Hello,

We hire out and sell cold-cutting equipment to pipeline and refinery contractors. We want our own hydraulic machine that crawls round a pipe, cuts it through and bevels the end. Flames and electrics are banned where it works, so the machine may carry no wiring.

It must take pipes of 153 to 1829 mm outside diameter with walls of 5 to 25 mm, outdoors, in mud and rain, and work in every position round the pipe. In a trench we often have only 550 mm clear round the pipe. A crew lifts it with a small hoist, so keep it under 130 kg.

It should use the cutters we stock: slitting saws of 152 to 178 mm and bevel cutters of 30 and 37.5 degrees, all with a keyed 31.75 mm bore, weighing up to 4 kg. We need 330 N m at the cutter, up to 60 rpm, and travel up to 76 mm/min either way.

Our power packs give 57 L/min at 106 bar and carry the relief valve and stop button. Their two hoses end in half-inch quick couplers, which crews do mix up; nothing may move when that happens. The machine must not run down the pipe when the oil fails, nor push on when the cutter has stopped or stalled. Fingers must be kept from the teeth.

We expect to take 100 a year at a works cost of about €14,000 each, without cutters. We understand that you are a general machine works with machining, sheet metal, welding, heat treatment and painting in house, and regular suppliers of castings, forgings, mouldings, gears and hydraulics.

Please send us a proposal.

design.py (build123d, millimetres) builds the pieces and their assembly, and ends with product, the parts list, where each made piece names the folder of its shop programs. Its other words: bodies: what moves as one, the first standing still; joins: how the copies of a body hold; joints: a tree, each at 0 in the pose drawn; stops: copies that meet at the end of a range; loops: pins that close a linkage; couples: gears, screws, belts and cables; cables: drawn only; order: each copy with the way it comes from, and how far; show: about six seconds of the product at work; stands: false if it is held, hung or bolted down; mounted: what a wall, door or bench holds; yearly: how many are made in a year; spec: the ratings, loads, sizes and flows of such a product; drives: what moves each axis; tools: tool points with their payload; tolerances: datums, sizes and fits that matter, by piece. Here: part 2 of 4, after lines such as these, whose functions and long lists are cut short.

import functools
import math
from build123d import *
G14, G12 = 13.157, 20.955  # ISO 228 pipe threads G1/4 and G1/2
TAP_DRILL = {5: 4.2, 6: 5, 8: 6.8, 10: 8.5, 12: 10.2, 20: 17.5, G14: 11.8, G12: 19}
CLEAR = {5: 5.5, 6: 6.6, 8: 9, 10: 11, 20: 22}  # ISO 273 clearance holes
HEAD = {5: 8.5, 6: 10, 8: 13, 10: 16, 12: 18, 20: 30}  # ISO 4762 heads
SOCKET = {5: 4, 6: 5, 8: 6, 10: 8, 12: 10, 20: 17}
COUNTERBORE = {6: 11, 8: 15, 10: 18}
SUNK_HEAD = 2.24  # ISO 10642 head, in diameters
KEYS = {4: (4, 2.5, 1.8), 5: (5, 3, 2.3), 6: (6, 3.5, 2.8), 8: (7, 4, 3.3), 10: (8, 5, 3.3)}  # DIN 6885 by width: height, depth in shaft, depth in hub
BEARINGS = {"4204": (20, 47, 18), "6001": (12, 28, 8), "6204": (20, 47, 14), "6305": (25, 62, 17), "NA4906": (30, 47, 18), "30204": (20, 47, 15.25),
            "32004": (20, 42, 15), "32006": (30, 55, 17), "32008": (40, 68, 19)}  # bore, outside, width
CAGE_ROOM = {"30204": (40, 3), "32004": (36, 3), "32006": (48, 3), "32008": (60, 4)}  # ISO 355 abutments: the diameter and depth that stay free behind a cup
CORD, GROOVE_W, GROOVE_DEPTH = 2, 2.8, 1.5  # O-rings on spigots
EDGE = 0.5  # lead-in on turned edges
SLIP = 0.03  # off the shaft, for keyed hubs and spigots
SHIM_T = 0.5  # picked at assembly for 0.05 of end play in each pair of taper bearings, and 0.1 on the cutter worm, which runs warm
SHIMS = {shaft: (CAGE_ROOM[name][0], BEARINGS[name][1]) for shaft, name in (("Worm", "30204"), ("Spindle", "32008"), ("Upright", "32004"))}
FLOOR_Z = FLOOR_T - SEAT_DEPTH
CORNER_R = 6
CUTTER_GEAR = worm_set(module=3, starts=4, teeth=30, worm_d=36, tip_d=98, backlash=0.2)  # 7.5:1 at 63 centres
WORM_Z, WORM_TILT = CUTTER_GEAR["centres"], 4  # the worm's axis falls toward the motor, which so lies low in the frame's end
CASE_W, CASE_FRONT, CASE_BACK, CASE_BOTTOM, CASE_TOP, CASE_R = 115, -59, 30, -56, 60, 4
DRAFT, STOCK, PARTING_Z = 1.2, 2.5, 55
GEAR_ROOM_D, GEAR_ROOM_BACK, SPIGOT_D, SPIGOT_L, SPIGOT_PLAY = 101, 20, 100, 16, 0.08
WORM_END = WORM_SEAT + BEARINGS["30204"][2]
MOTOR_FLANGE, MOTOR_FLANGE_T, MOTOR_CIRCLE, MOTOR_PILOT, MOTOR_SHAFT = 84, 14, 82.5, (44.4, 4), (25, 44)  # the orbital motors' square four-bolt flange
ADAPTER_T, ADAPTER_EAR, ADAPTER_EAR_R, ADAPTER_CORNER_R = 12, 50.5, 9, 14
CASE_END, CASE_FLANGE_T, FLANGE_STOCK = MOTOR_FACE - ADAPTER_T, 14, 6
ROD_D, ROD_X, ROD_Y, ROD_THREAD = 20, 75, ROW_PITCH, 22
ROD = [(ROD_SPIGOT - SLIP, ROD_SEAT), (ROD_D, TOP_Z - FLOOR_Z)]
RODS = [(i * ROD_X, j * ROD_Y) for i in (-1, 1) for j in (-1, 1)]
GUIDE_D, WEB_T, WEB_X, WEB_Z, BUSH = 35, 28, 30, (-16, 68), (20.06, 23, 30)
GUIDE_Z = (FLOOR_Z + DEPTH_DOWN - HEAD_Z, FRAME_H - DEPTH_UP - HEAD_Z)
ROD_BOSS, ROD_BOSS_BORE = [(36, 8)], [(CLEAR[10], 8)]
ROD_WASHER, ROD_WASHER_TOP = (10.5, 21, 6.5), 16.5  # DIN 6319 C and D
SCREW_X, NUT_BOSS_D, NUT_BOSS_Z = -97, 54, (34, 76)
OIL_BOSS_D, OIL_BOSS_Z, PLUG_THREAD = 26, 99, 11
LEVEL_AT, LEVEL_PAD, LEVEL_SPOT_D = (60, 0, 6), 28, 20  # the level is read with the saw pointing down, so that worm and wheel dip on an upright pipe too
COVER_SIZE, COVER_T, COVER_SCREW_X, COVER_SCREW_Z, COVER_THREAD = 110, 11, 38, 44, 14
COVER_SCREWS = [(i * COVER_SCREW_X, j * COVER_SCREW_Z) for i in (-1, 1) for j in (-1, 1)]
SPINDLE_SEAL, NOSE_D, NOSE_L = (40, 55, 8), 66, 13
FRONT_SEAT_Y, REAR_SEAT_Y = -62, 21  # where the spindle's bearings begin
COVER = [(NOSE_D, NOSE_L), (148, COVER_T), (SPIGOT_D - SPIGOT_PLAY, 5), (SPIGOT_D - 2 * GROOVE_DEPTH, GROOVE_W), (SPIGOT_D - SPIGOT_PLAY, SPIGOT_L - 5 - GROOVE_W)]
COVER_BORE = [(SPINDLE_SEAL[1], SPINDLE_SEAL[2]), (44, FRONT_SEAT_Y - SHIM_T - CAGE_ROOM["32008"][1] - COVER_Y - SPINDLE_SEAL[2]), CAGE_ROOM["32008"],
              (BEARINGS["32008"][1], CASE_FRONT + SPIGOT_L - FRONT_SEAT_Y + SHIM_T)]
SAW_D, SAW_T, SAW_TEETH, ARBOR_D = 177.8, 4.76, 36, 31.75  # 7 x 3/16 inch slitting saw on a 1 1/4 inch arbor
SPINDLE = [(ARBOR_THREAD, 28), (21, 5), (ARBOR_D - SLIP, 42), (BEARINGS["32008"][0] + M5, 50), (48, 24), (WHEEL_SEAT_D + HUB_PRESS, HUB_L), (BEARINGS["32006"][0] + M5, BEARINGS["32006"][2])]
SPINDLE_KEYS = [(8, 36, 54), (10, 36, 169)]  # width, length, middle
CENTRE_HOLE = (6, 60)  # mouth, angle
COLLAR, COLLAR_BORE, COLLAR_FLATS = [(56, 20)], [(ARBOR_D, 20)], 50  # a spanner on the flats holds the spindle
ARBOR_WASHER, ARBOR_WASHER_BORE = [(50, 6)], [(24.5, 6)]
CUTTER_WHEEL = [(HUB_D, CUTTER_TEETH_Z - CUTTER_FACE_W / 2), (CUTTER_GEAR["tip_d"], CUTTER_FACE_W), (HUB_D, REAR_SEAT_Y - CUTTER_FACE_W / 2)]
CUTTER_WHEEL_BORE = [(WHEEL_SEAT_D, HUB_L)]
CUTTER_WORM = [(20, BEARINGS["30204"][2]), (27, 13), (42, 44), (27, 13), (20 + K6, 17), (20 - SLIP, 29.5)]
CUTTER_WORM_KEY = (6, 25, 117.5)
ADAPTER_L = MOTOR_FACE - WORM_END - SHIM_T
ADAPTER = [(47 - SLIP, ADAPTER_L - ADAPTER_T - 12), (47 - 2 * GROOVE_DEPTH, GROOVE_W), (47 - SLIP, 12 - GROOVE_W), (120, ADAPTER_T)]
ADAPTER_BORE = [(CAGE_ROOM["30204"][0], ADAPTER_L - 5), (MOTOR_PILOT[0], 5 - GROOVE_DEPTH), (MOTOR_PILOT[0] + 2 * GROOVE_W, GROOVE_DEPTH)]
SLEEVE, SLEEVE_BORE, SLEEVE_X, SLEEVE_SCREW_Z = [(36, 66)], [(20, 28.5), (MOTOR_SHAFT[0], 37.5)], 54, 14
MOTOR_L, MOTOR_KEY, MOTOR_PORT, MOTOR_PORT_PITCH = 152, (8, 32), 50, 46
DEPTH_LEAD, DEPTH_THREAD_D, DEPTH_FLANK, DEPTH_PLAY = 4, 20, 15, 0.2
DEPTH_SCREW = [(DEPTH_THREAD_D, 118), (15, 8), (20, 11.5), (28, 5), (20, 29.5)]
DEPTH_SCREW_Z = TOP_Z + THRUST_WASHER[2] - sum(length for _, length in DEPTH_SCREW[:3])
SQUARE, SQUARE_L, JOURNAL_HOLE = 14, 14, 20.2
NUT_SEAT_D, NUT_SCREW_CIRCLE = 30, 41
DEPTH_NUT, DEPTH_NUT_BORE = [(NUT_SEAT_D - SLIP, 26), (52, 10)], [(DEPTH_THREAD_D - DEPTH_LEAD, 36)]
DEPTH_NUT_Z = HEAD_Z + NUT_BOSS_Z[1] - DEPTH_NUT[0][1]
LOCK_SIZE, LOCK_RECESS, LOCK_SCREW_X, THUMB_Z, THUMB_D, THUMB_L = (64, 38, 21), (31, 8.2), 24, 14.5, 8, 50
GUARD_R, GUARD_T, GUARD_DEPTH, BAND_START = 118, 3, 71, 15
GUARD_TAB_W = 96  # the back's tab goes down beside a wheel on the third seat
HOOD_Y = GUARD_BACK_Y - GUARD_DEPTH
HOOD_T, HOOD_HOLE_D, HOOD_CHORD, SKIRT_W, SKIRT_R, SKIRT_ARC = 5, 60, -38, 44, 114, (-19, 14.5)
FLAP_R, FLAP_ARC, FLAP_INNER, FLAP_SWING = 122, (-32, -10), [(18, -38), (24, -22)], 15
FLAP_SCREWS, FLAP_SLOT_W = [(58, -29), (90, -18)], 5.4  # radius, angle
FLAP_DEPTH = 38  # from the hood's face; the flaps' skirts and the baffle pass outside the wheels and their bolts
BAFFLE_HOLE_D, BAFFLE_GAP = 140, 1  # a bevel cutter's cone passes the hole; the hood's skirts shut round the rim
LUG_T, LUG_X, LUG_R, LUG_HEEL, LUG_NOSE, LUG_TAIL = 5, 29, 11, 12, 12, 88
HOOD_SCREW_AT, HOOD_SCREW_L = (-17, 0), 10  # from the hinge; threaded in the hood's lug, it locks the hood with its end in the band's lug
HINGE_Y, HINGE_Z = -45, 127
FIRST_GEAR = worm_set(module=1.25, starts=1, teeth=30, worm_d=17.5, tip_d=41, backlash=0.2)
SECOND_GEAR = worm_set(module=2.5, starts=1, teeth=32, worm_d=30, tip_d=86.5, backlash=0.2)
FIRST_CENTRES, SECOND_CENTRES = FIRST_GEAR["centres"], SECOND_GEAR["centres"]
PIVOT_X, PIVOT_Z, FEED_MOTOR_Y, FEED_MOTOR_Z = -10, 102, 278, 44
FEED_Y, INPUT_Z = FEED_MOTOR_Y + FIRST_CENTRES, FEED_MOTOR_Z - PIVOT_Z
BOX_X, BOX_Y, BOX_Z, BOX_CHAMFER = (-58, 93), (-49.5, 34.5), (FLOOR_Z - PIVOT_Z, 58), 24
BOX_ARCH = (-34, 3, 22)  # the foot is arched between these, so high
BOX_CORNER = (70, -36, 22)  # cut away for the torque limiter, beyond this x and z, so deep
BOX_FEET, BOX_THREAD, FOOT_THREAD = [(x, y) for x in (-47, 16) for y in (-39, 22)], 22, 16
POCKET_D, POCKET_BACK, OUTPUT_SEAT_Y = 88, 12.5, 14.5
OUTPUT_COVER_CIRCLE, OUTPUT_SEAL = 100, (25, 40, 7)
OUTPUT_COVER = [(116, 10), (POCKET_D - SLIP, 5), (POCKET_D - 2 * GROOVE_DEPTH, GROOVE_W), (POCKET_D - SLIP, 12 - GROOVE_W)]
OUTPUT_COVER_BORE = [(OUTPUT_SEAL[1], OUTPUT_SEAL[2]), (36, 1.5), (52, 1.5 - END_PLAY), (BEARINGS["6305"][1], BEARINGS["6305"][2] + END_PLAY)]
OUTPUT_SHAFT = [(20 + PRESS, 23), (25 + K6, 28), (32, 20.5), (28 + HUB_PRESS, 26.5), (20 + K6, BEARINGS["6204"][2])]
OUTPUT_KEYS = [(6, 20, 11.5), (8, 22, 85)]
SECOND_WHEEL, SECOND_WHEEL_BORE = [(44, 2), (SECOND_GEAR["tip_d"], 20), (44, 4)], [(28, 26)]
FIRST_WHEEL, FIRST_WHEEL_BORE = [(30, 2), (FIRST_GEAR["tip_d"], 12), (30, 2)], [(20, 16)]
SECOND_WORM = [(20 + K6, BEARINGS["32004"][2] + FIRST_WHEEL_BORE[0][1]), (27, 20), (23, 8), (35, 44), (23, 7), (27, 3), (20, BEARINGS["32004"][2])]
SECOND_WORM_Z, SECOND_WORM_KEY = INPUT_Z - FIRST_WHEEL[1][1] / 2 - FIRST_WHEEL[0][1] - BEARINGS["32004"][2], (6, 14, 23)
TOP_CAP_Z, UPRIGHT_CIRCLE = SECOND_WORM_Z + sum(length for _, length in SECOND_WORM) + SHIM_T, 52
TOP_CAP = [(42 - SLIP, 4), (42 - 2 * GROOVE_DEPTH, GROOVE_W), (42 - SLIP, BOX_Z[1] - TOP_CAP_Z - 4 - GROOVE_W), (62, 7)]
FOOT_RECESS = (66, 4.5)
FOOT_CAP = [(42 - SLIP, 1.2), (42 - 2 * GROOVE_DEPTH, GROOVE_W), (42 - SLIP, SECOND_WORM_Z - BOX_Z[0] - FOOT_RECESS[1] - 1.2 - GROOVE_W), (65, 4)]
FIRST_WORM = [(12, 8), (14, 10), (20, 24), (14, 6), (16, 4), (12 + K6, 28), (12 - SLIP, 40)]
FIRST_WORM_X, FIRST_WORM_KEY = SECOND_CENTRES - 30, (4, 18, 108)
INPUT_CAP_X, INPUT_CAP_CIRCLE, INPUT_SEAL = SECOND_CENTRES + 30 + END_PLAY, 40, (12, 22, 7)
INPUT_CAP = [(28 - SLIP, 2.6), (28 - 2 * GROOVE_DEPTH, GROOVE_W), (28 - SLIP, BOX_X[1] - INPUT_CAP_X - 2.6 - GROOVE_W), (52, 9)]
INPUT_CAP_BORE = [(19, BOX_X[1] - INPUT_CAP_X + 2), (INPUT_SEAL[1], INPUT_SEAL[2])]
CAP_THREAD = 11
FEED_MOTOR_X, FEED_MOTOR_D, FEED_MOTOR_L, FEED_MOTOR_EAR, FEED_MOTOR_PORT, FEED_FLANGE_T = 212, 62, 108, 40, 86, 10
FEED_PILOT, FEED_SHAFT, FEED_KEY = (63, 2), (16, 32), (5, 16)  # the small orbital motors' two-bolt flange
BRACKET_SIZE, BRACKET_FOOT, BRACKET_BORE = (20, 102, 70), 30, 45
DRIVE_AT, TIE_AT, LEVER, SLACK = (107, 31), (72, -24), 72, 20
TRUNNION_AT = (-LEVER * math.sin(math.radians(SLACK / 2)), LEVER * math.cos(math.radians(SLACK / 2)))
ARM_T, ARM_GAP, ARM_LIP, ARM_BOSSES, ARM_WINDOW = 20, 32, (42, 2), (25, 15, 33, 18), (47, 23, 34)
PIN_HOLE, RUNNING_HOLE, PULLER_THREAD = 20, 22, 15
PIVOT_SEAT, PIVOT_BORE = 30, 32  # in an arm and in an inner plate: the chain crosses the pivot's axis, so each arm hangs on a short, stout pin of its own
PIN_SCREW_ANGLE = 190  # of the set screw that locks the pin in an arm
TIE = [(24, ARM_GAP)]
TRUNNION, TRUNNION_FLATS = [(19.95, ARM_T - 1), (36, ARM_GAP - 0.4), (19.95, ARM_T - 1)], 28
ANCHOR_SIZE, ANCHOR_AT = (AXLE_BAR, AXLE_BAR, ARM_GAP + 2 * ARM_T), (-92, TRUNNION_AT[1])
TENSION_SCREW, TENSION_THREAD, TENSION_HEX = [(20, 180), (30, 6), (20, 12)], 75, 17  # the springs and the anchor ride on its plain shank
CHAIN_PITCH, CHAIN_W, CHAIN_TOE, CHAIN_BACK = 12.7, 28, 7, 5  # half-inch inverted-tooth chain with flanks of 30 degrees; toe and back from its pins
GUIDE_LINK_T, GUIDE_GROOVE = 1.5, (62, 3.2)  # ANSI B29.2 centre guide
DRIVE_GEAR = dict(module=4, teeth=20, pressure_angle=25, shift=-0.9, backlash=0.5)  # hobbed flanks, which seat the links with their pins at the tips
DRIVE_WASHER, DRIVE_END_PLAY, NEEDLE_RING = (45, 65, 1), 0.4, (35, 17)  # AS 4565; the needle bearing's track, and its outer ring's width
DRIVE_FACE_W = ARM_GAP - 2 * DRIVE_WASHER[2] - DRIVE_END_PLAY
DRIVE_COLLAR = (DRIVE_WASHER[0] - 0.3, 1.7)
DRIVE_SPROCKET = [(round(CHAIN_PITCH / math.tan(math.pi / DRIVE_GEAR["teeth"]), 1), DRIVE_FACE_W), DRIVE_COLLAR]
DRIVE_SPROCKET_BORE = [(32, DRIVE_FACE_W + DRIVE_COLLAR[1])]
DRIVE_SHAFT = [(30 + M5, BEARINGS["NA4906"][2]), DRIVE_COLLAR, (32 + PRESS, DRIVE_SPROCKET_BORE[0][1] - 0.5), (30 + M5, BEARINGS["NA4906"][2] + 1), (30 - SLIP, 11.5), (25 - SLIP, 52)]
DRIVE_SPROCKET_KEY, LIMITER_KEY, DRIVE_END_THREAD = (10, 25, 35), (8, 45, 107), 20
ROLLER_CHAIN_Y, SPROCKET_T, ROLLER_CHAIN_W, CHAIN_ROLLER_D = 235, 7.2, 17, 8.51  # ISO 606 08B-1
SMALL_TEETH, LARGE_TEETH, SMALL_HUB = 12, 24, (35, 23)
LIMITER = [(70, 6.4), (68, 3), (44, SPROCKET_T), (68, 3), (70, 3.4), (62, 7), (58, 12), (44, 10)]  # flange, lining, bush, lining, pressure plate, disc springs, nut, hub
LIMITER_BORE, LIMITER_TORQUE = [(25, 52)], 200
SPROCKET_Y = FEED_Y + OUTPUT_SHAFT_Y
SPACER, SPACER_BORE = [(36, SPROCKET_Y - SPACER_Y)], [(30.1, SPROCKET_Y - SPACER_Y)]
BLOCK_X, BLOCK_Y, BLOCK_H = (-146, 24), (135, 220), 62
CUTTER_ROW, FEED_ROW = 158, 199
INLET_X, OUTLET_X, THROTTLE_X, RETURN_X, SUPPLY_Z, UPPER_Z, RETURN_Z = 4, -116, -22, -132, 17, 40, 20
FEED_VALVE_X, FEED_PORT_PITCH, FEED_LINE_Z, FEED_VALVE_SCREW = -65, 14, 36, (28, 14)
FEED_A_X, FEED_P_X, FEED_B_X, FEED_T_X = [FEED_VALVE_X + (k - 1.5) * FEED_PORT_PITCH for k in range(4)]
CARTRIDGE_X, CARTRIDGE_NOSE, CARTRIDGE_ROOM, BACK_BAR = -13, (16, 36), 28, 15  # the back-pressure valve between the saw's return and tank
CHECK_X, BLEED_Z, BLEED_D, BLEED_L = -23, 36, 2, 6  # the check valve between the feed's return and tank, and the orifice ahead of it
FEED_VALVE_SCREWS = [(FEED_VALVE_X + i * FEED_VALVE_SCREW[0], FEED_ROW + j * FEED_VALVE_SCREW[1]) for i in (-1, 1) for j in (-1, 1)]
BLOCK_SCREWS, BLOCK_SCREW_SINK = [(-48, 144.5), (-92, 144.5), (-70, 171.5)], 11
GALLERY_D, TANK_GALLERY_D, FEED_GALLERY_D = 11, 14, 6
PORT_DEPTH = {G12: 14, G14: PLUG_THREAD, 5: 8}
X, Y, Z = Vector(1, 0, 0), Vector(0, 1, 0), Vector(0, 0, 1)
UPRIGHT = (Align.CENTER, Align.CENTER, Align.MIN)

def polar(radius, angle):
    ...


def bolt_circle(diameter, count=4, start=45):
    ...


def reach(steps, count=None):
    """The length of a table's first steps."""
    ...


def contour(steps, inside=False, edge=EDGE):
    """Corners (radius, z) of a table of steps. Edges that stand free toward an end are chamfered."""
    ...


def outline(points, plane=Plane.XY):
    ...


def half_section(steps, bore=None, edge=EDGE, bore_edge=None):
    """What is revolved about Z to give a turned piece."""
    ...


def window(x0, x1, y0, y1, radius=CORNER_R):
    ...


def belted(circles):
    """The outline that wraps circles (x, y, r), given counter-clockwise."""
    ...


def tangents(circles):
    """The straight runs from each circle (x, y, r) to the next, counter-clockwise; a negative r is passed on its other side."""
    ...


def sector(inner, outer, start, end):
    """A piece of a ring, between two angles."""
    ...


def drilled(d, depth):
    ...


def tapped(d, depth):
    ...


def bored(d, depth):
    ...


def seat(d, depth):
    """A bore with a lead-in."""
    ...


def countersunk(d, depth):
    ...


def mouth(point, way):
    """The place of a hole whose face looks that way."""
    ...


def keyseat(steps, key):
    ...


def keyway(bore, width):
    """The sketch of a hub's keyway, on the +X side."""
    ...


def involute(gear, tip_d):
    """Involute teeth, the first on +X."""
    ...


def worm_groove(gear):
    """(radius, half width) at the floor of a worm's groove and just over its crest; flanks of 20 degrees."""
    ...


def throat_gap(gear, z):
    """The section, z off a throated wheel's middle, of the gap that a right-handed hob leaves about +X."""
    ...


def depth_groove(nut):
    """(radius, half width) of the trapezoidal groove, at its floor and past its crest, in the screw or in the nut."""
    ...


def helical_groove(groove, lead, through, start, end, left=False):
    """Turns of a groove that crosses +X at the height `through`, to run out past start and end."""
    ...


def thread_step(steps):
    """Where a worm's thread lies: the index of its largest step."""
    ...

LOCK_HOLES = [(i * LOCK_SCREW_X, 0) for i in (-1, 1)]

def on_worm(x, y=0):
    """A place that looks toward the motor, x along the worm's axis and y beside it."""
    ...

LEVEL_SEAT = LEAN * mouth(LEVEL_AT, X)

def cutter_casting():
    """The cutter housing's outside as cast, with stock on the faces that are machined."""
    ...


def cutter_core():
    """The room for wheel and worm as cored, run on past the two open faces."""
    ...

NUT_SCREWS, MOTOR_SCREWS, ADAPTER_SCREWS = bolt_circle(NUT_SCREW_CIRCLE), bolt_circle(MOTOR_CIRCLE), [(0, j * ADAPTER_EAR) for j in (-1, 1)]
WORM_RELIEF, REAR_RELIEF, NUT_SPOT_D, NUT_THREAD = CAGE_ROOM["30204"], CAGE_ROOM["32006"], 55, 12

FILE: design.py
def make_cutter_housing():
    """It works upside down, so it is oil-tight, and its filler is a relief plug in place of a breather. Its inside is"""
    with BuildPart() as part:
        add(cutter_casting())
        add(cutter_core(), mode=Mode.SUBTRACT)
        split(bisect_by=Plane(on_worm(CASE_END)), keep=Keep.BOTTOM)
        split(bisect_by=Plane((0, CASE_FRONT, 0), z_dir=Y))
        split(bisect_by=Plane((0, 0, GUIDE_Z[1]), z_dir=-Z))
        with Locations(*[(x, y, GUIDE_Z[0]) for x, y in RODS]):
            bored(GUIDE_D + 1, 2 * STOCK)
        with Locations(*[mouth((x, y, z), way) for x, y in RODS for z, way in zip(GUIDE_Z, (-Z, Z))]):
            seat(BUSH[1], GUIDE_Z[1] - GUIDE_Z[0])
        with Locations(mouth((0, CASE_FRONT, 0), -Y)):
            seat(SPIGOT_D, SPIGOT_L + 4)
            bored(BEARINGS["32006"][1], REAR_SEAT_Y + BEARINGS["32006"][2] - CASE_FRONT)
            bored(REAR_RELIEF[0], REAR_SEAT_Y + BEARINGS["32006"][2] + REAR_RELIEF[1] - CASE_FRONT)
        with Locations(*[mouth((x, CASE_FRONT, z), -Y) for x, z in COVER_SCREWS]):
            tapped(8, COVER_THREAD)
        with Locations(on_worm(CASE_END)):
            seat(BEARINGS["30204"][1], CASE_END + WORM_END)
            bored(WORM_RELIEF[0], CASE_END + WORM_END + WORM_RELIEF[1])
        with Locations(*[on_worm(CASE_END, y) for _, y in ADAPTER_SCREWS]):
            bored(8, CASE_FLANGE_T + 1)
        with Locations(LEVEL_SEAT):
            Cylinder(LEVEL_SPOT_D / 2, 2 * STOCK, align=UPRIGHT, mode=Mode.SUBTRACT)
            bored(G14, PLUG_THREAD + 2)
        with Locations((SCREW_X, 0, NUT_BOSS_Z[1])):
            Cylinder(NUT_SPOT_D / 2, 4 * STOCK, align=UPRIGHT, mode=Mode.SUBTRACT)
            seat(NUT_SEAT_D, NUT_BOSS_Z[1])
            with Locations(*NUT_SCREWS):
                tapped(6, NUT_THREAD)
        with Locations((0, 0, OIL_BOSS_Z)):
            Cylinder(OIL_BOSS_D / 2, 2 * STOCK, align=UPRIGHT, mode=Mode.SUBTRACT)
            bored(G14, OIL_BOSS_Z - WORM_Z)
    return part.part


def cover_outline(width=COVER_SIZE):
    return window(-width / 2, width / 2, -COVER_SIZE / 2, COVER_SIZE / 2, COVER_SIZE / 2 - COVER_SCREW_Z)


def make_spindle_cover():
    """It carries the front taper bearing and the lip seal"""
    with BuildPart() as part:
        revolve(half_section(COVER, COVER_BORE), Axis.Z)
        extrude(cover_outline(), reach(COVER), mode=Mode.INTERSECT)
        with Locations(*COVER_SCREWS):
            Hole(CLEAR[8] / 2)
    return part.part


def make_spindle():
    with BuildPart() as part:
        revolve(half_section(SPINDLE), Axis.Z)
        Cone(CENTRE_HOLE[0] / 2, 0, CENTRE_HOLE[0] / 2 / math.tan(math.radians(CENTRE_HOLE[1] / 2)), align=UPRIGHT, mode=Mode.SUBTRACT)
        for key in SPINDLE_KEYS:
            extrude(keyseat(SPINDLE, key), KEYS[key[0]][0], mode=Mode.SUBTRACT)
    return part.part


def make_saw_collar():
    """A bevel cutter of 30 or 37.5 degrees takes a collar's place on the arbor."""
    with BuildPart() as part:
        revolve(half_section(COLLAR, COLLAR_BORE), Axis.Z)
        Box(2 * COLLAR_FLATS, COLLAR_FLATS, reach(COLLAR), align=UPRIGHT, mode=Mode.INTERSECT)
        extrude(keyway(ARBOR_D, SPINDLE_KEYS[0][0]), reach(COLLAR), dir=Z, mode=Mode.SUBTRACT)
    return part.part


def make_arbor_washer():
    """Thick and hard, for the nut's face is hardly wider than the collar's bore."""
    with BuildPart() as part:
        revolve(half_section(ARBOR_WASHER, ARBOR_WASHER_BORE), Axis.Z)
    return part.part


def throated_wheel(steps, bore, gear, key_width):
    """A keyed worm wheel that wraps its worm, so that they touch along a line; its first tooth is on +X."""
    middle, half = reach(steps, 1) + steps[1][1] / 2, steps[1][1] / 2 + 0.1
    with BuildPart() as gap:
        loft([throat_gap(gear, half * k / 3) for k in range(-3, 4)])
    with BuildPart() as part:
        revolve(half_section(steps, bore), Axis.Z)
        with Locations((0, 0, middle)):
            Torus(gear["centres"], gear["worm_d"] / 2 - gear["module"], mode=Mode.SUBTRACT)
            with PolarLocations(0, gear["teeth"], 180 / gear["teeth"]):
                add(gap.part, mode=Mode.SUBTRACT)
        extrude(keyway(bore[0][0], key_width), reach(steps), dir=Z, mode=Mode.SUBTRACT)
    return part.part


def threaded_shaft(steps, threaded, groove, lead, crossings, left=False):
    """A turned shaft with helical grooves in some of its steps, one for each height at which a groove crosses +X."""
    spans = [(reach(steps, k), reach(steps, k + 1)) for k in threaded]
    zones = [outline([(0, start), (steps[k][0], start), (steps[k][0], end), (0, end)], Plane.XZ) for k, (start, end) in zip(threaded, spans)]
    threads = []
    for zone, span in zip(zones, spans):
        with BuildPart() as thread:
            revolve(half_section(steps) & zone, Axis.Z)
            for through in crossings:
                add(helical_groove(groove, lead, through, *span, left), mode=Mode.SUBTRACT)
        threads.append(thread.part)
    with BuildPart() as part:
        revolve(half_section(steps) - zones, Axis.Z)
        add(threads)
    return part.part


def worm(steps, gear, key, shoulders=()):
    """A right-handed worm on its shaft; a groove crosses +X in its middle. The thread runs on through a shoulder that must be screwed past the wheel."""
    k = thread_step(steps)
    crossings = [reach(steps, k) + steps[k][1] / 2 + start * gear["lead"] / gear["starts"] for start in range(gear["starts"])]
    with BuildPart() as part:
        add(threaded_shaft(steps, [k, *shoulders], worm_groove(gear), gear["lead"], crossings))
        extrude(keyseat(steps, key), KEYS[key[0]][0], mode=Mode.SUBTRACT)
    return part.part


def make_cutter_worm_wheel():
    """Of a matched set from a gear maker, who finishes its bore"""
    return throated_wheel(CUTTER_WHEEL, CUTTER_WHEEL_BORE, CUTTER_GEAR, SPINDLE_KEYS[1][0])


def make_cutter_worm():
    """The set's hardened and ground worm shaft, with its ends finished by its seller"""
    return worm(CUTTER_WORM, CUTTER_GEAR, CUTTER_WORM_KEY)


def adapter_outline():
    circles = [(*screw, ADAPTER_CORNER_R) for screw in MOTOR_SCREWS] + [(*screw, ADAPTER_EAR_R) for screw in ADAPTER_SCREWS]
    return belted(sorted(circles, key=lambda circle: math.atan2(circle[1], circle[0])))


def make_motor_adapter():
    """It holds the worm's bearings, and comes out with the motor after two screws"""
    with BuildPart() as part:
        revolve(half_section(ADAPTER, ADAPTER_BORE), Axis.Z)
        extrude(adapter_outline(), ADAPTER_L, dir=Z, mode=Mode.INTERSECT)
        with Locations(*[mouth((x, y, ADAPTER_L - ADAPTER_T), -Z) for x, y in MOTOR_SCREWS]):
            countersunk(10, ADAPTER_T)
        with Locations(*[(x, y, ADAPTER_L) for x, y in ADAPTER_SCREWS]):
            bored(CLEAR[8], ADAPTER_T)
    return part.part


def motor_keyway():
    """It lies opposite the worm's, so that each is broached through."""
    return keyway(MOTOR_SHAFT[0], MOTOR_KEY[0]).moved(Rot(0, 0, 180))


def make_coupling_sleeve():
    with BuildPart() as part:
        revolve(half_section(SLEEVE, SLEEVE_BORE), Axis.Z)
        extrude(keyway(SLEEVE_BORE[0][0], CUTTER_WORM_KEY[0]), reach(SLEEVE), dir=Z, mode=Mode.SUBTRACT)
        extrude(motor_keyway(), reach(SLEEVE), dir=Z, mode=Mode.SUBTRACT)
        with Locations(mouth((0, SLEEVE[0][0] / 2, SLEEVE_SCREW_Z), Y)):
            bored(6, SLEEVE[0][0] / 2)
    return part.part


def make_guide_rod():
    with BuildPart() as part:
        revolve(half_section(ROD), Axis.Z)
        with Locations(mouth((0, 0, 0), -Z), (0, 0, reach(ROD))):
            tapped(10, ROD_THREAD)
    return part.part


def make_rod_boss():
    with BuildPart() as part:
        revolve(half_section(ROD_BOSS, ROD_BOSS_BORE), Axis.Z)
    return part.part


DEPTH_THREAD_Z = DEPTH_NUT_Z - DEPTH_SCREW_Z + DEPTH_LEAD / 2  # where the screw's groove crosses +X


def make_depth_screw():
    with BuildPart() as part:
        add(threaded_shaft(DEPTH_SCREW, [0], depth_groove(False), DEPTH_LEAD, [DEPTH_THREAD_Z], True))
        with BuildSketch(Plane.XY.offset(reach(DEPTH_SCREW))):
            Circle(DEPTH_THREAD_D)
            Rectangle(SQUARE, SQUARE, mode=Mode.SUBTRACT)
        extrude(amount=-SQUARE_L, mode=Mode.SUBTRACT)
    return part.part


def make_depth_nut():
    with BuildPart() as part:
        revolve(half_section(DEPTH_NUT, DEPTH_NUT_BORE), Axis.Z)
        with Locations(*NUT_SCREWS):
            Hole(CLEAR[6] / 2)
        add(helical_groove(depth_groove(True), DEPTH_LEAD, 0, 0, reach(DEPTH_NUT), True), mode=Mode.SUBTRACT)
    return part.part


LOCK_SCREW_SINK = 9


def make_depth_lock():
    """It lies over the screw's shoulder and takes its upward thrust; the thumb screw in its side locks the setting."""
    with BuildPart() as part:
        with BuildSketch():
            RectangleRounded(*LOCK_SIZE[:2], CORNER_R)
        extrude(amount=LOCK_SIZE[2])
        Hole(JOURNAL_HOLE / 2)
        Cylinder(LOCK_RECESS[0] / 2, LOCK_RECESS[1], align=UPRIGHT, mode=Mode.SUBTRACT)
        with Locations(*[(x, y, LOCK_SIZE[2]) for x, y in LOCK_HOLES]):
            CounterBoreHole(CLEAR[6] / 2, COUNTERBORE[6] / 2, LOCK_SCREW_SINK)
        with Locations(mouth((0, LOCK_SIZE[1] / 2, THUMB_Z), Y)):
            bored(THUMB_D, LOCK_SIZE[1] / 2)
    return part.part


# ================================================================ guard
def make_guard_back():
    """Held by the spindle cover's screws, so that the guard goes down with the saw."""
    inner = GUARD_R - GUARD_T
    with BuildPart() as part:
        with BuildSketch():
            Circle(inner)
            with Locations((0, polar(inner, BAND_START)[1])):
                Rectangle(2 * inner, 2 * inner, align=(Align.CENTER, Align.MAX), mode=Mode.SUBTRACT)
            add(cover_outline(GUARD_TAB_W))
            Circle(NOSE_D / 2 + 0.5, mode=Mode.SUBTRACT)
            with Locations(*COVER_SCREWS):
                Circle(CLEAR[8] / 2, mode=Mode.SUBTRACT)
        extrude(amount=GUARD_T)
    return part.part


def make_guard_band():
    with BuildPart() as part:
        extrude(sector(GUARD_R - GUARD_T, GUARD_R, BAND_START, 180 - BAND_START), GUARD_DEPTH, dir=Z)
    return part.part


def make_guard_baffle():
    """It stands close behind the saw, from band to skirts, so that a finger behind a skirt can't reach the teeth"""
    with BuildPart() as part:
        with BuildSketch():
            Circle(SKIRT_R - GUARD_T - BAFFLE_GAP)
            add(sector(BAFFLE_HOLE_D / 4, GUARD_R - GUARD_T, BAND_START, 180 - BAND_START))
            Circle(BAFFLE_HOLE_D / 2, mode=Mode.SUBTRACT)
            with Locations((0, CASE_BOTTOM)):
                Rectangle(2 * GUARD_R, GUARD_R, align=(Align.CENTER, Align.MAX), mode=Mode.SUBTRACT)
        extrude(amount=GUARD_T, dir=Z)
    return part.part


FLAP_SCREW_AT = [(i * polar(*screw)[0], polar(*screw)[1]) for i in (-1, 1) for screw in FLAP_SCREWS]


def make_hood_face():
    with BuildPart() as part:
        with BuildSketch():
            Circle(GUARD_R)
            with Locations((0, HOOD_CHORD)):
                Rectangle(2 * GUARD_R, GUARD_R, align=(Align.CENTER, Align.MAX), mode=Mode.SUBTRACT)
            Circle(HOOD_HOLE_D / 2, mode=Mode.SUBTRACT)
        extrude(amount=HOOD_T)
        with Locations(*FLAP_SCREW_AT):
            Hole(5 / 2)
    return part.part


def make_hood_skirt():
    with BuildPart() as part:
        extrude(sector(SKIRT_R - GUARD_T, SKIRT_R, *SKIRT_ARC), SKIRT_W, dir=Z)
    return part.part


def make_flap():
    """It turns about the spindle in its two slots, and is set just clear of the pipe."""
    low, high = [polar(FLAP_R, angle) for angle in FLAP_ARC]
    with BuildPart() as part:
        with BuildSketch():
            with BuildLine():
                Polyline(high, *FLAP_INNER[::-1], low)
                CenterArc((0, 0), FLAP_R, FLAP_ARC[0], FLAP_ARC[1] - FLAP_ARC[0])
            make_face()
            for radius, angle in FLAP_SCREWS:
                play = math.degrees((FLAP_SLOT_W - 5) / 2 / radius)
                SlotArc(Edge.make_circle(radius, start_angle=angle - FLAP_SWING + play, end_angle=angle - play), FLAP_SLOT_W, mode=Mode.SUBTRACT)
        extrude(amount=GUARD_T, dir=Z)
    return part.part


def make_flap_skirt():
    with BuildPart() as part:
        extrude(sector(FLAP_R - GUARD_T, FLAP_R, *FLAP_ARC), FLAP_DEPTH + HOOD_T, dir=Z)
    return part.part


def make_band_lug():
    foot = math.sqrt(GUARD_R**2 - LUG_X**2) - HINGE_Z
    with BuildPart() as part:
        with BuildSketch():
            Circle(LUG_R)
            toe = HOOD_SCREW_AT[0] - 7
            add(outline([(toe, foot), (LUG_R, foot), (LUG_R, 0), (0, LUG_R), (toe, LUG_R)]))
            with Locations(HOOD_SCREW_AT):
                Circle(CLEAR[6] / 2, mode=Mode.SUBTRACT)
            Circle(CLEAR[6] / 2, mode=Mode.SUBTRACT)
        extrude(amount=LUG_T)
    return part.part


def make_hood_lug():
    """Its tail is welded to the hood's face; its heel meets the band when the hood is open."""
    face = HOOD_Y - HOOD_T - HINGE_Y
    with BuildPart() as part:
        with BuildSketch():
            with BuildLine():
                Polyline((LUG_R, 0), (LUG_HEEL, LUG_R), (face - LUG_NOSE, LUG_R), (face - LUG_NOSE, -LUG_R), (face - 2, LUG_TAIL - HINGE_Z), (face, LUG_TAIL - HINGE_Z), (face, -LUG_R), (0, -LUG_R))
                CenterArc((0, 0), LUG_R, -90, 90)
            make_face()
            with Locations(HOOD_SCREW_AT):
                Circle(6 / 2, mode=Mode.SUBTRACT)
            Circle(CLEAR[6] / 2, mode=Mode.SUBTRACT)
        extrude(amount=LUG_T, dir=Z)
    return part.part


# ================================================================ feed reducer
OUTPUT_COVER_SCREWS, UPRIGHT_SCREWS, INPUT_CAP_SCREWS = bolt_circle(OUTPUT_COVER_CIRCLE), bolt_circle(UPRIGHT_CIRCLE), bolt_circle(INPUT_CAP_CIRCLE)
OUTPUT_COVER_SINK, COVER_SCREW_THREAD, FEED_PLUG_AT = 6, 14, (-10, -8)
BOX_RELIEFS = dict(output=38, input=20)


def reducer_outline():
    """The reducer's housing from the front."""
    with BuildSketch() as sketch:
        add(outline([(BOX_X[0], BOX_Z[0]), (BOX_X[1], BOX_Z[0]), (BOX_X[1], BOX_Z[1]), (BOX_X[0] + BOX_CHAMFER, BOX_Z[1]), (BOX_X[0], BOX_Z[1] - BOX_CHAMFER)]))
        add(window(*BOX_ARCH[:2], BOX_Z[0] - BOX_ARCH[2], BOX_Z[0] + BOX_ARCH[2], 12), mode=Mode.SUBTRACT)
    return sketch.sketch


BOX_FRONT = Plane((0, BOX_Y[0], 0), x_dir=X, z_dir=-Y).location


def reducer_corner():
    return window(BOX_CORNER[0], BOX_X[1] + 15, BOX_CORNER[1], BOX_Z[1] + 15, 12).moved(BOX_FRONT)


def make_reducer_housing():
    """The upright bore goes through: each worm is screwed into its wheel, and comes out the same way."""
    with BuildPart() as part:
        extrude(reducer_outline().moved(BOX_FRONT), BOX_Y[1] - BOX_Y[0], dir=Y)
        extrude(reducer_corner(), BOX_CORNER[2], dir=Y, mode=Mode.SUBTRACT)
        with Locations(BOX_FRONT):
            seat(POCKET_D, POCKET_BACK - BOX_Y[0])
            with Locations((0, 0, BOX_Y[0] - POCKET_BACK)):
                seat(BEARINGS["6204"][1], OUTPUT_SEAT_Y + BEARINGS["6204"][2] - POCKET_BACK)
            bored(BOX_RELIEFS["output"], OUTPUT_SEAT_Y + BEARINGS["6204"][2] + 1 - BOX_Y[0])
            with Locations(*OUTPUT_COVER_SCREWS):
                tapped(6, COVER_SCREW_THREAD)
        with Locations(mouth((SECOND_CENTRES, 0, BOX_Z[0]), -Z)):
            bored(*FOOT_RECESS)
        with Locations((SECOND_CENTRES, 0, BOX_Z[1]), mouth((SECOND_CENTRES, 0, BOX_Z[0] + FOOT_RECESS[1]), -Z)):
            seat(BEARINGS["32004"][1], BOX_Z[1] - BOX_Z[0])
            with Locations(*UPRIGHT_SCREWS):
                tapped(5, CAP_THREAD)
        with Locations((*FEED_PLUG_AT, BOX_Z[1])):
            bored(G14, BOX_Z[1] / 2)
        with Locations(mouth((BOX_X[1], -FIRST_CENTRES, INPUT_Z), X)):
            seat(BEARINGS["6001"][1], BOX_X[1] - FIRST_WORM_X)
            bored(BOX_RELIEFS["input"], BOX_X[1] - FIRST_WORM_X + 1)
            with Locations(*INPUT_CAP_SCREWS):
                tapped(5, CAP_THREAD)
        with Locations(*[mouth((x, y, BOX_Z[0]), -Z) for x, y in BOX_FEET]):
            tapped(10, BOX_THREAD)
    return part.part


def make_output_cover():
    with BuildPart() as part:
        revolve(half_section(OUTPUT_COVER, OUTPUT_COVER_BORE), Axis.Z)
        with Locations(*[mouth((x, y, 0), -Z) for x, y in OUTPUT_COVER_SCREWS]):
            CounterBoreHole(CLEAR[6] / 2, COUNTERBORE[6] / 2, OUTPUT_COVER_SINK)
    return part.part


TOP_CAP_BORE, FOOT_CAP_BORE = [[CAGE_ROOM["32004"], (0, reach(cap) - CAGE_ROOM["32004"][1])] for cap in (TOP_CAP, FOOT_CAP)]


def make_top_cap():
    with BuildPart() as part:
        revolve(half_section(TOP_CAP, TOP_CAP_BORE), Axis.Z)
        with Locations(*UPRIGHT_SCREWS):
            Hole(CLEAR[5] / 2)
    return part.part


def make_foot_cap():
    """It lies sunk in the housing's foot, under the upright shaft's lower bearing."""
    with BuildPart() as part:
        revolve(half_section(FOOT_CAP, FOOT_CAP_BORE), Axis.Z)
        with Locations(*[(x, y, reach(FOOT_CAP)) for x, y in UPRIGHT_SCREWS]):
            countersunk(5, FOOT_CAP[-1][1])
    return part.part

def make_input_cap():
    with BuildPart() as part:
        revolve(half_section(INPUT_CAP, INPUT_CAP_BORE), Axis.Z)
        with Locations(*INPUT_CAP_SCREWS):
            Hole(CLEAR[5] / 2)
    return part.part


def make_first_worm():
    """The feed worms turn slowly; their flanks are polished after hardening, not ground"""
    return worm(FIRST_WORM, FIRST_GEAR, FIRST_WORM_KEY)


def make_first_worm_wheel():
    """A gear maker's wheel, with its bore finished; its flanks bear 220 MPa at work, and 310 where the limiter slips."""
    return throated_wheel(FIRST_WHEEL, FIRST_WHEEL_BORE, FIRST_GEAR, SECOND_WORM_KEY[0])


def make_second_worm():
    """Both feed worms have lead angles under 5 degrees, so the carriage can't run away on the pipe's flank."""
    return worm(SECOND_WORM, SECOND_GEAR, SECOND_WORM_KEY, [5])


def make_second_worm_wheel():
    """A gear maker's wheel, with its bore finished."""
    return throated_wheel(SECOND_WHEEL, SECOND_WHEEL_BORE, SECOND_GEAR, OUTPUT_KEYS[1][0])


def make_output_shaft():
    with BuildPart() as part:
        revolve(half_section(OUTPUT_SHAFT), Axis.Z)
        for key in OUTPUT_KEYS:
            extrude(keyseat(OUTPUT_SHAFT, key), KEYS[key[0]][0], mode=Mode.SUBTRACT)
    return part.part


BRACKET_Z = FEED_MOTOR_Z - FLOOR_Z


def make_motor_bracket():
    """The feed motor's flange lies on its +X face, at x = 0."""
    with BuildPart() as part:
        Box(*BRACKET_SIZE, align=(Align.MAX, Align.CENTER, Align.MIN))
        with Locations(mouth((0, 0, BRACKET_Z), X)):
            seat(FEED_PILOT[0], FEED_PILOT[1] + 1)
            bored(BRACKET_BORE, BRACKET_SIZE[0])
        with Locations(*[mouth((0, j * FEED_MOTOR_EAR, BRACKET_Z), X) for j in (-1, 1)]):
            bored(8, BRACKET_SIZE[0])
        with Locations(*[mouth((-BRACKET_SIZE[0] / 2, j * BRACKET_FOOT, 0), -Z) for j in (-1, 1)]):
            tapped(8, FOOT_THREAD)
    return part.part


# ================================================================ tension yoke and drive sprocket
def arm_outline():
    with BuildSketch() as sketch:
        add(belted([(*centre, r) for centre, r in zip([(0, 0), TIE_AT, DRIVE_AT, TRUNNION_AT], ARM_BOSSES)]))
        with Locations(ARM_WINDOW[:2]):
            Circle(ARM_WINDOW[2] / 2, mode=Mode.SUBTRACT)
    return sketch.sketch


PIN_SCREW_WAY = Vector(polar(1, PIN_SCREW_ANGLE))
ANCHOR_SCREWS = [Vector(0, ANCHOR_SIZE[1] / 2, j * (ARM_GAP + ARM_T) / 2) for j in (-1, 1)]


def make_front_arm():
    """A bell crank; its inner face is at z = 0."""
    with BuildPart() as part:
        extrude(arm_outline(), ARM_T, dir=Z)
        with Locations((0, 0, ARM_T)):
            seat(PIVOT_SEAT, ARM_T)
        with Locations(mouth((*TRUNNION_AT, 0), -Z)):
            seat(PIN_HOLE, ARM_T)
        with Locations(mouth((*DRIVE_AT, 0), -Z)):
            seat(BEARINGS["NA4906"][1], ARM_T - ARM_LIP[1])
            bored(ARM_LIP[0], ARM_T)
        with Locations(mouth(PIN_SCREW_WAY * (ARM_BOSSES[0] + 1) + Z * ARM_T / 2, PIN_SCREW_WAY)):
            bored(6, ARM_BOSSES[0])
        with Locations((*TIE_AT, ARM_T)):
            countersunk(10, ARM_T)
    return part.part


def make_rear_arm():
    front = make_front_arm()
    with BuildPart() as part:
        mirror(front, Plane.XY)
    return part.part


def make_stub_pin(steps):
    """It is pushed in by hand up to its shoulder, and locked by a set screw; the thread is for a puller."""
    with BuildPart() as part:
        revolve(half_section(steps), Axis.Z)
        with Locations(mouth((0, 0, 0), -Z)):
            tapped(10, PULLER_THREAD)
    return part.part


def make_yoke_tie():
    with BuildPart() as part:
        revolve(half_section(TIE), Axis.Z)
        Hole(10 / 2)
    return part.part


def make_trunnion_nut():
    """The tension screw's nut; it swivels in the arms."""
    with BuildPart() as part:
        revolve(half_section(TRUNNION), Axis.Z)
        with Locations(*[mouth((i * TRUNNION_FLATS / 2, 0, reach(TRUNNION) / 2), X * i) for i in (-1, 1)]):
            Box(reach(TRUNNION), reach(TRUNNION), TRUNNION_FLATS, align=UPRIGHT, mode=Mode.SUBTRACT)
            bored(20, TRUNNION_FLATS / 2)
    return part.part


def make_tension_screw():
    """M20 from its tip, at z = 0; its collar bears on the disc springs, and its hexagon takes the torque wrench's socket."""
    with BuildPart() as part:
        revolve(half_section(TENSION_SCREW), Axis.Z)
        with BuildSketch(Plane.XY.offset(reach(TENSION_SCREW))):
            Circle(TENSION_HEX)
            RegularPolygon(TENSION_HEX / 2, 6, major_radius=False, mode=Mode.SUBTRACT)
        extrude(amount=-TENSION_SCREW[2][1], mode=Mode.SUBTRACT)
    return part.part


def make_anchor():
    """The tension screw pulls against it; it swivels between the inner plates."""
    with BuildPart() as part:
        Box(*ANCHOR_SIZE)
        with Locations(*[mouth(way * ANCHOR_SIZE[2] / 2, way) for way in (Z, -Z)]):
            seat(PIN_HOLE, ANCHOR_SIZE[2])
        with Locations(mouth(X * ANCHOR_SIZE[0] / 2, X)):
            seat(JOURNAL_HOLE, ANCHOR_SIZE[0])
        with Locations(*[mouth(point, Y) for point in ANCHOR_SCREWS]):
            bored(6, ANCHOR_SIZE[1] / 2)
    return part.part


def make_drive_shaft():
    with BuildPart() as part:
        revolve(half_section(DRIVE_SHAFT), Axis.Z)
        for key in (DRIVE_SPROCKET_KEY, LIMITER_KEY):
            extrude(keyseat(DRIVE_SHAFT, key), KEYS[key[0]][0], mode=Mode.SUBTRACT)
        with Locations((0, 0, reach(DRIVE_SHAFT))):
            tapped(10, DRIVE_END_THREAD)
    return part.part


def make_drive_sprocket():
    """The chain's guide links run in the groove round its middle."""
    with BuildPart() as part:
        extrude(involute(DRIVE_GEAR, DRIVE_SPROCKET[0][0]), DRIVE_FACE_W, dir=Z)
        Cylinder(DRIVE_COLLAR[0] / 2, reach(DRIVE_SPROCKET), align=UPRIGHT)
        revolve(outline(contour(DRIVE_SPROCKET_BORE, True) + [(0, reach(DRIVE_SPROCKET)), (0, 0)], Plane.XZ), Axis.Z, mode=Mode.SUBTRACT)
        extrude(keyway(DRIVE_SPROCKET_BORE[0][0], DRIVE_SPROCKET_KEY[0]), reach(DRIVE_SPROCKET), dir=Z, mode=Mode.SUBTRACT)
        with BuildSketch(Plane.XY.offset(DRIVE_FACE_W / 2)):
            Circle(DRIVE_SPROCKET[0][0])
            Circle(GUIDE_GROOVE[0] / 2, mode=Mode.SUBTRACT)
        extrude(amount=GUIDE_GROOVE[1] / 2, both=True, mode=Mode.SUBTRACT)
    return part.part


def make_shaft_spacer():
    with BuildPart() as part:
        revolve(half_section(SPACER, SPACER_BORE), Axis.Z)
    return part.part


# ================================================================ valve block
# Each drilling: its mouth, the way its face looks, its thread or None
DRILLINGS = {
    "supply": ((BLOCK_X[1], CUTTER_ROW, SUPPLY_Z), X, G12, GALLERY_D, BLOCK_X[1] - INLET_X + 3),
    "tank": ((BLOCK_X[1], FEED_ROW, UPPER_Z), X, G12, TANK_GALLERY_D, BLOCK_X[1] - CHECK_X),
    "check valve": ((CHECK_X, FEED_ROW, UPPER_Z), X, G14, FEED_GALLERY_D, CHECK_X - FEED_T_X + 2),
    "to cutter valve": ((INLET_X, CUTTER_ROW, BLOCK_H), Z, G12, GALLERY_D, BLOCK_H - SUPPLY_Z + 3),
    "from cutter valve": ((OUTLET_X, CUTTER_ROW, BLOCK_H), Z, G12, GALLERY_D, BLOCK_H - UPPER_Z + 3),
    "cutter gallery": ((BLOCK_X[0], CUTTER_ROW, UPPER_Z), -X, G14, GALLERY_D, THROTTLE_X - BLOCK_X[0] + 3),
    "to cutter motor": ((THROTTLE_X, BLOCK_Y[0], UPPER_Z), -Y, G12, GALLERY_D, CUTTER_ROW - BLOCK_Y[0] + 3),
    "from cutter motor": ((RETURN_X, BLOCK_Y[0], RETURN_Z), -Y, G12, GALLERY_D, FEED_ROW - BLOCK_Y[0] + 3),
    "return gallery": ((BLOCK_X[0], FEED_ROW, RETURN_Z), -X, G14, GALLERY_D, CARTRIDGE_X - BLOCK_X[0] + 3),
    "back-pressure valve": ((CARTRIDGE_X, FEED_ROW, BLOCK_H), Z, G12, TAP_DRILL[G12], CARTRIDGE_ROOM),
    "feed P": ((FEED_P_X, FEED_ROW, BLOCK_H), Z, None, FEED_GALLERY_D, BLOCK_H - RETURN_Z),
    "feed A": ((FEED_A_X, FEED_ROW, BLOCK_H), Z, None, FEED_GALLERY_D, BLOCK_H - FEED_LINE_Z + 2),
    "feed B": ((FEED_B_X, FEED_ROW, BLOCK_H), Z, None, FEED_GALLERY_D, BLOCK_H - FEED_LINE_Z + 2),
    "feed T": ((FEED_T_X, FEED_ROW, BLOCK_H), Z, None, FEED_GALLERY_D, BLOCK_H - BLEED_Z),
    "bleed": ((FEED_T_X, FEED_ROW, BLEED_Z), Z, 5, TAP_DRILL[5], BLEED_Z - RETURN_Z),
    "line A": ((FEED_A_X, BLOCK_Y[1], FEED_LINE_Z), Y, G14, FEED_GALLERY_D, BLOCK_Y[1] - FEED_ROW + 2),
    "line B": ((FEED_B_X, BLOCK_Y[1], FEED_LINE_Z), Y, G14, FEED_GALLERY_D, BLOCK_Y[1] - FEED_ROW + 2),
}
CARTRIDGE_SEAT = (CARTRIDGE_NOSE[0], BLOCK_H - RETURN_Z + 3)


def make_valve_block():
    """The feed runs on oil that has passed the saw's motor. What leaks through that motor at a stall goes to tank by the bleed, so the feed stops with the saw."""
    with BuildPart() as part:
        with Locations((BLOCK_X[0], BLOCK_Y[0], 0)):
            Box(BLOCK_X[1] - BLOCK_X[0], BLOCK_Y[1] - BLOCK_Y[0], BLOCK_H, align=Align.MIN)
        for point, way, port, d, depth in DRILLINGS.values():
            with Locations(mouth(point, way)):
                if port:
                    tapped(port, PORT_DEPTH[port])
                drilled(d, depth)
        with Locations((CARTRIDGE_X, FEED_ROW, BLOCK_H)):
            drilled(*CARTRIDGE_SEAT)
        with Locations(*[(x, y, BLOCK_H) for x, y in FEED_VALVE_SCREWS]):
            tapped(5, CAP_THREAD)
        with Locations(*[(x, y, BLOCK_H) for x, y in BLOCK_SCREWS]):
            CounterBoreHole(CLEAR[8] / 2, COUNTERBORE[8] / 2, BLOCK_SCREW_SINK)
    return part.part


# ================================================================ bought parts, to their catalogue sizes
def hexagon(flats, z=0):
    with BuildSketch(Plane.XY.offset(z)) as sketch:
        RegularPolygon(flats / 2, 6, major_radius=False)
    return sketch.sketch


def hex_body(flats, z, length):
    """A hexagon with its corners turned off."""
    with BuildPart() as part:
        extrude(hexagon(flats, z), length)
        r, cut = flats / 2 - 0.2, 0.09 * flats
        revolve(outline([(0, z), (r, z), (r + 2 * cut, z + cut), (r + 2 * cut, z + length - cut), (r, z + length), (0, z + length)], Plane.XZ), Axis.Z, mode=Mode.INTERSECT)
    return part.part


def shank(d, length, top=0):
    return [(d / 2, top), (d / 2, 0.6 - length), (d / 2 - 0.6, -length), (0, -length)]


def make_cap_screw(d, length):
    with BuildPart() as part:
        revolve(outline([(0, d), (HEAD[d] / 2 - d / 12, d), (HEAD[d] / 2, d - d / 12), (HEAD[d] / 2, 0)] + shank(d, length), Plane.XZ), Axis.Z)
        extrude(hexagon(SOCKET[d], d), -0.55 * d, mode=Mode.SUBTRACT)
    return part.part


def make_sunk_screw(d, length):
    with BuildPart() as part:
        revolve(outline([(0, 0), (SUNK_HEAD * d / 2, 0)] + shank(d, length, (1 - SUNK_HEAD) * d / 2), Plane.XZ), Axis.Z)
        extrude(hexagon(0.6 * d), -0.44 * d, mode=Mode.SUBTRACT)
    return part.part


def make_button_screw(d, length):
    head_r, head_h = {5: (4.75, 2.75), 10: (8.75, 5.5)}[d]
    with BuildPart() as part:
        with BuildSketch(Plane.XZ):
            with BuildLine():
                Polyline((head_r, 0.4), (head_r, 0), *shank(d, length), (0, head_h), (0.45 * head_r, head_h))
                RadiusArc((0.45 * head_r, head_h), (head_r, 0.4), 1.1 * head_r)
            make_face()
        revolve(axis=Axis.Z)
        extrude(hexagon(0.6 * d, head_h), -0.7 * head_h, mode=Mode.SUBTRACT)
    return part.part


def make_hex_bolt(length):
    with BuildPart() as part:
        add(hex_body(16, 0, 6.4))
        revolve(outline([(0, 0)] + shank(10, length), Plane.XZ), Axis.Z)
    return part.part


def make_set_screw(d, length):
    with BuildPart() as part:
        revolve(outline([(0, 0)] + shank(d, length), Plane.XZ), Axis.Z)
        extrude(hexagon(d / 2), -d / 2, mode=Mode.SUBTRACT)
    return part.part


def make_thumb_screw():
    with BuildPart() as part:
        revolve(outline([(0, 10), (10, 10), (10, 0)] + shank(THUMB_D, THUMB_L), Plane.XZ), Axis.Z)
        with PolarLocations(10.4, 20):
            Cylinder(1, 10, align=UPRIGHT, mode=Mode.SUBTRACT)
    return part.part


def make_nut(d, flats, height):
    with BuildPart() as part:
        add(hex_body(flats, 0, height))
        Hole(d / 2)
    return part.part


def make_ring(bore, outside, length, edge=0):
    """Washers, bushes and needle bearings."""
    with BuildPart() as part:
        revolve(half_section([(outside, length)], [(bore, length)], edge), Axis.Z)
    return part.part


def make_rod_washer():
    """A spherical washer in its seat, drawn as one solid"""
    bore, outside, height = ROD_WASHER
    with BuildPart() as part:
        revolve(outline([(bore / 2, 0), (outside / 2, 0), (outside / 2, height / 3), (ROD_WASHER_TOP / 2, height), (bore / 2, height)], Plane.XZ), Axis.Z)
    return part.part


def make_shim(shaft):
    return make_ring(SHIMS[shaft][0], SHIMS[shaft][1] - 0.1, SHIM_T)


def make_pin(d, length):
    with BuildPart() as part:
        revolve(half_section([(d, length)], edge=1), Axis.Z)
    return part.part


def make_key(width, length):
    with BuildPart() as part:
        with BuildSketch():
            SlotOverall(length - 0.1, width - 0.02)
        extrude(amount=KEYS[width][0])
    return part.part


def make_o_ring(seat):
    """As it lies in a spigot's groove, before the bore squeezes it."""
    with BuildPart() as part:
        Torus(seat / 2 - GROOVE_DEPTH + CORD / 2, CORD / 2)
    return part.part


def make_lip_seal(shaft, outside, width):
    """Its open side, at z = width, faces the oil."""
    r, rim = shaft / 2, outside / 2
    with BuildPart() as part:
        revolve(outline([(r, 0), (rim, 0), (rim, width), (rim - 1.5, width), (rim - 1.5, 2), (r + 2.2, 2), (r + 2.2, width - 1), (r + 0.8, width - 1), (r, width - 2), (r + 0.8, 1.5)], Plane.XZ), Axis.Z)
    return part.part


def make_bearing_rings(name):
    """Inner and outer ring. A taper roller bearing has its cup's thick face at z = 0, and its rollers drawn with the cone."""
    bore, outside, width = BEARINGS[name]
    if len(name) == 4:
        split_d = bore + 0.32 * (outside - bore)
        return make_ring(bore, split_d, width, 0.3), make_ring(split_d + 0.6, outside, width, 0.3)

    def race(z):
        return (bore + (0.42 + 0.38 * z / width) * (outside - bore)) / 2

    with BuildPart() as cone:
        revolve(outline([(bore / 2, 1), (race(1), 1), (race(width - 3), width - 3), (race(width - 3) - 1, width), (bore / 2, width)], Plane.XZ), Axis.Z)
    with BuildPart() as cup:
        revolve(outline([(race(0) + 0.01, 0), (outside / 2, 0), (outside / 2, width - 3), (race(width - 3) + 0.01, width - 3)], Plane.XZ), Axis.Z)
    return cone.part, cup.part


def make_output_bearing():
    """Inner ring with its row of balls, and outer ring with their track."""
    bore, outside, width = BEARINGS["6305"]
    rings = []
    for ring, ball_r, mode in zip(make_bearing_rings("6305"), (5.5, 5.6), (Mode.ADD, Mode.SUBTRACT)):
        with BuildPart() as part:
            add(ring)
            with Locations((0, 0, width / 2)):
                Torus((bore + outside) / 4, ball_r, mode=mode)
        rings.append(part.part)
    return rings


def make_drive_bearing():
    """Inner ring, and outer ring with its needles and seals."""
    bore, outside, width = BEARINGS["NA4906"]
    with BuildPart() as outer:
        with Locations((0, 0, (width - NEEDLE_RING[1]) / 2)):
            add(make_ring(NEEDLE_RING[0] + SLIP, outside, NEEDLE_RING[1], 0.3))
    return make_ring(bore, NEEDLE_RING[0], width, 0.3), outer.part


def make_saw():
    tip, step = SAW_D / 2, 360 / SAW_TEETH
    with BuildPart() as part:
        with BuildSketch():
            add(outline([polar(tip - drop, step * (k - along)) for k in range(SAW_TEETH, 0, -1) for drop, along in ((0, 0), (1, 0.15), (9, 0.8), (9, 1.05))][::-1]))
            Circle(ARBOR_D / 2, mode=Mode.SUBTRACT)
            add(keyway(ARBOR_D, SPINDLE_KEYS[0][0]), mode=Mode.SUBTRACT)
        extrude(amount=SAW_T, dir=Z)
    return part.part


def pitch_radius(teeth):
    return CHAIN_PITCH / 2 / math.sin(math.pi / teeth)


def plate_wheel(teeth):
    """The teeth of an 08B-1 sprocket, in the roller chain's plane."""
    r = pitch_radius(teeth)
    with BuildPart() as part:
        with BuildSketch(Plane.XY.offset(ROLLER_CHAIN_Y - SPROCKET_Y)):
            add(outline([polar(r + rise, 360 / teeth * (k + along)) for k in range(teeth) for rise, along in ((-1, 0.25), (3.6, 0.45), (3.6, 0.55), (-1, 0.75))]))
            with PolarLocations(r, teeth):
                Circle(CHAIN_ROLLER_D / 2 + 0.05, mode=Mode.SUBTRACT)
        extrude(amount=SPROCKET_T / 2, both=True)
    return part.part


def make_small_sprocket():
    """With bore and hub finished by its seller."""
    bore = round(OUTPUT_SHAFT[0][0])
    with BuildPart() as part:
        add(plate_wheel(SMALL_TEETH))
        Cylinder(SMALL_HUB[0] / 2, SMALL_HUB[1], align=UPRIGHT)
        Hole(bore / 2)
        extrude(keyway(bore, OUTPUT_KEYS[0][0]), SMALL_HUB[1], dir=Z, mode=Mode.SUBTRACT)
    return part.part


def make_large_sprocket():
    """It lies between the torque limiter's linings, and slips on its bush."""
    with BuildPart() as part:
        add(plate_wheel(LARGE_TEETH))
        Hole((LIMITER[2][0] + SLIP) / 2)
    return part.part


def make_torque_limiter():
    """Hub, linings, pressure plate, disc springs and slotted nut, drawn as one solid"""
    with BuildPart() as part:
        revolve(half_section(LIMITER, LIMITER_BORE, 0, EDGE), Axis.Z)
        extrude(keyway(LIMITER_BORE[0][0], LIMITER_KEY[0]), reach(LIMITER), dir=Z, mode=Mode.SUBTRACT)
        with Locations((0, 0, reach(LIMITER, 6))):
            with PolarLocations(LIMITER[6][0] / 2, 4):
                Box(6, 7, LIMITER[6][1], align=UPRIGHT, mode=Mode.SUBTRACT)
    return part.part


def loop(circles):
    """A chain's pitch line round circles (x, y, r): its runs and arcs, and their lengths."""
    runs = tangents(circles)
    edges = []
    for (start, end), (following, _) in zip(runs, runs[1:] + runs[:1]):
        edges += [Edge.make_line(start, end), Edge.make_tangent_arc(end, end - start, following)]
    return edges, [edge.length for edge in edges]


def along(line, s, out=0):
    """The point s along a pitch line, moved outward."""
    s %= sum(line[1])
    for edge, length in zip(*line):
        if s <= length:
            way = edge.tangent_at(s / length)
            return tuple(edge.position_at(s / length) + Vector(way.Y, -way.X) * out)[:2]
        s -= length


def make_roller_chain():
    line = loop([(0, 0, pitch_radius(SMALL_TEETH)), (*DRIVE_AT, pitch_radius(LARGE_TEETH))])
    count = round(sum(line[1]) / CHAIN_PITCH)
    pitch = sum(line[1]) / count
    sides = [[along(line, pitch * (k + at), way * half) for k in range(count) for at, half in ((-0.2, 5.8), (0.2, 5.8), (0.5, 4.4))] for way in (1, -1)]
    with BuildPart() as part:
        with BuildSketch(Plane.XY.offset(SPROCKET_T / 2 + 0.3), Plane.XY.offset(-ROLLER_CHAIN_W / 2)):
            add(outline(sides[0]))
            add(outline(sides[1]), mode=Mode.SUBTRACT)
        extrude(amount=(ROLLER_CHAIN_W - SPROCKET_T) / 2 - 0.3, dir=Z)
        with Locations(*[along(line, pitch * k) for k in range(count)]):
            Cylinder(CHAIN_ROLLER_D / 2, SPROCKET_T + 0.6)
    return part.part
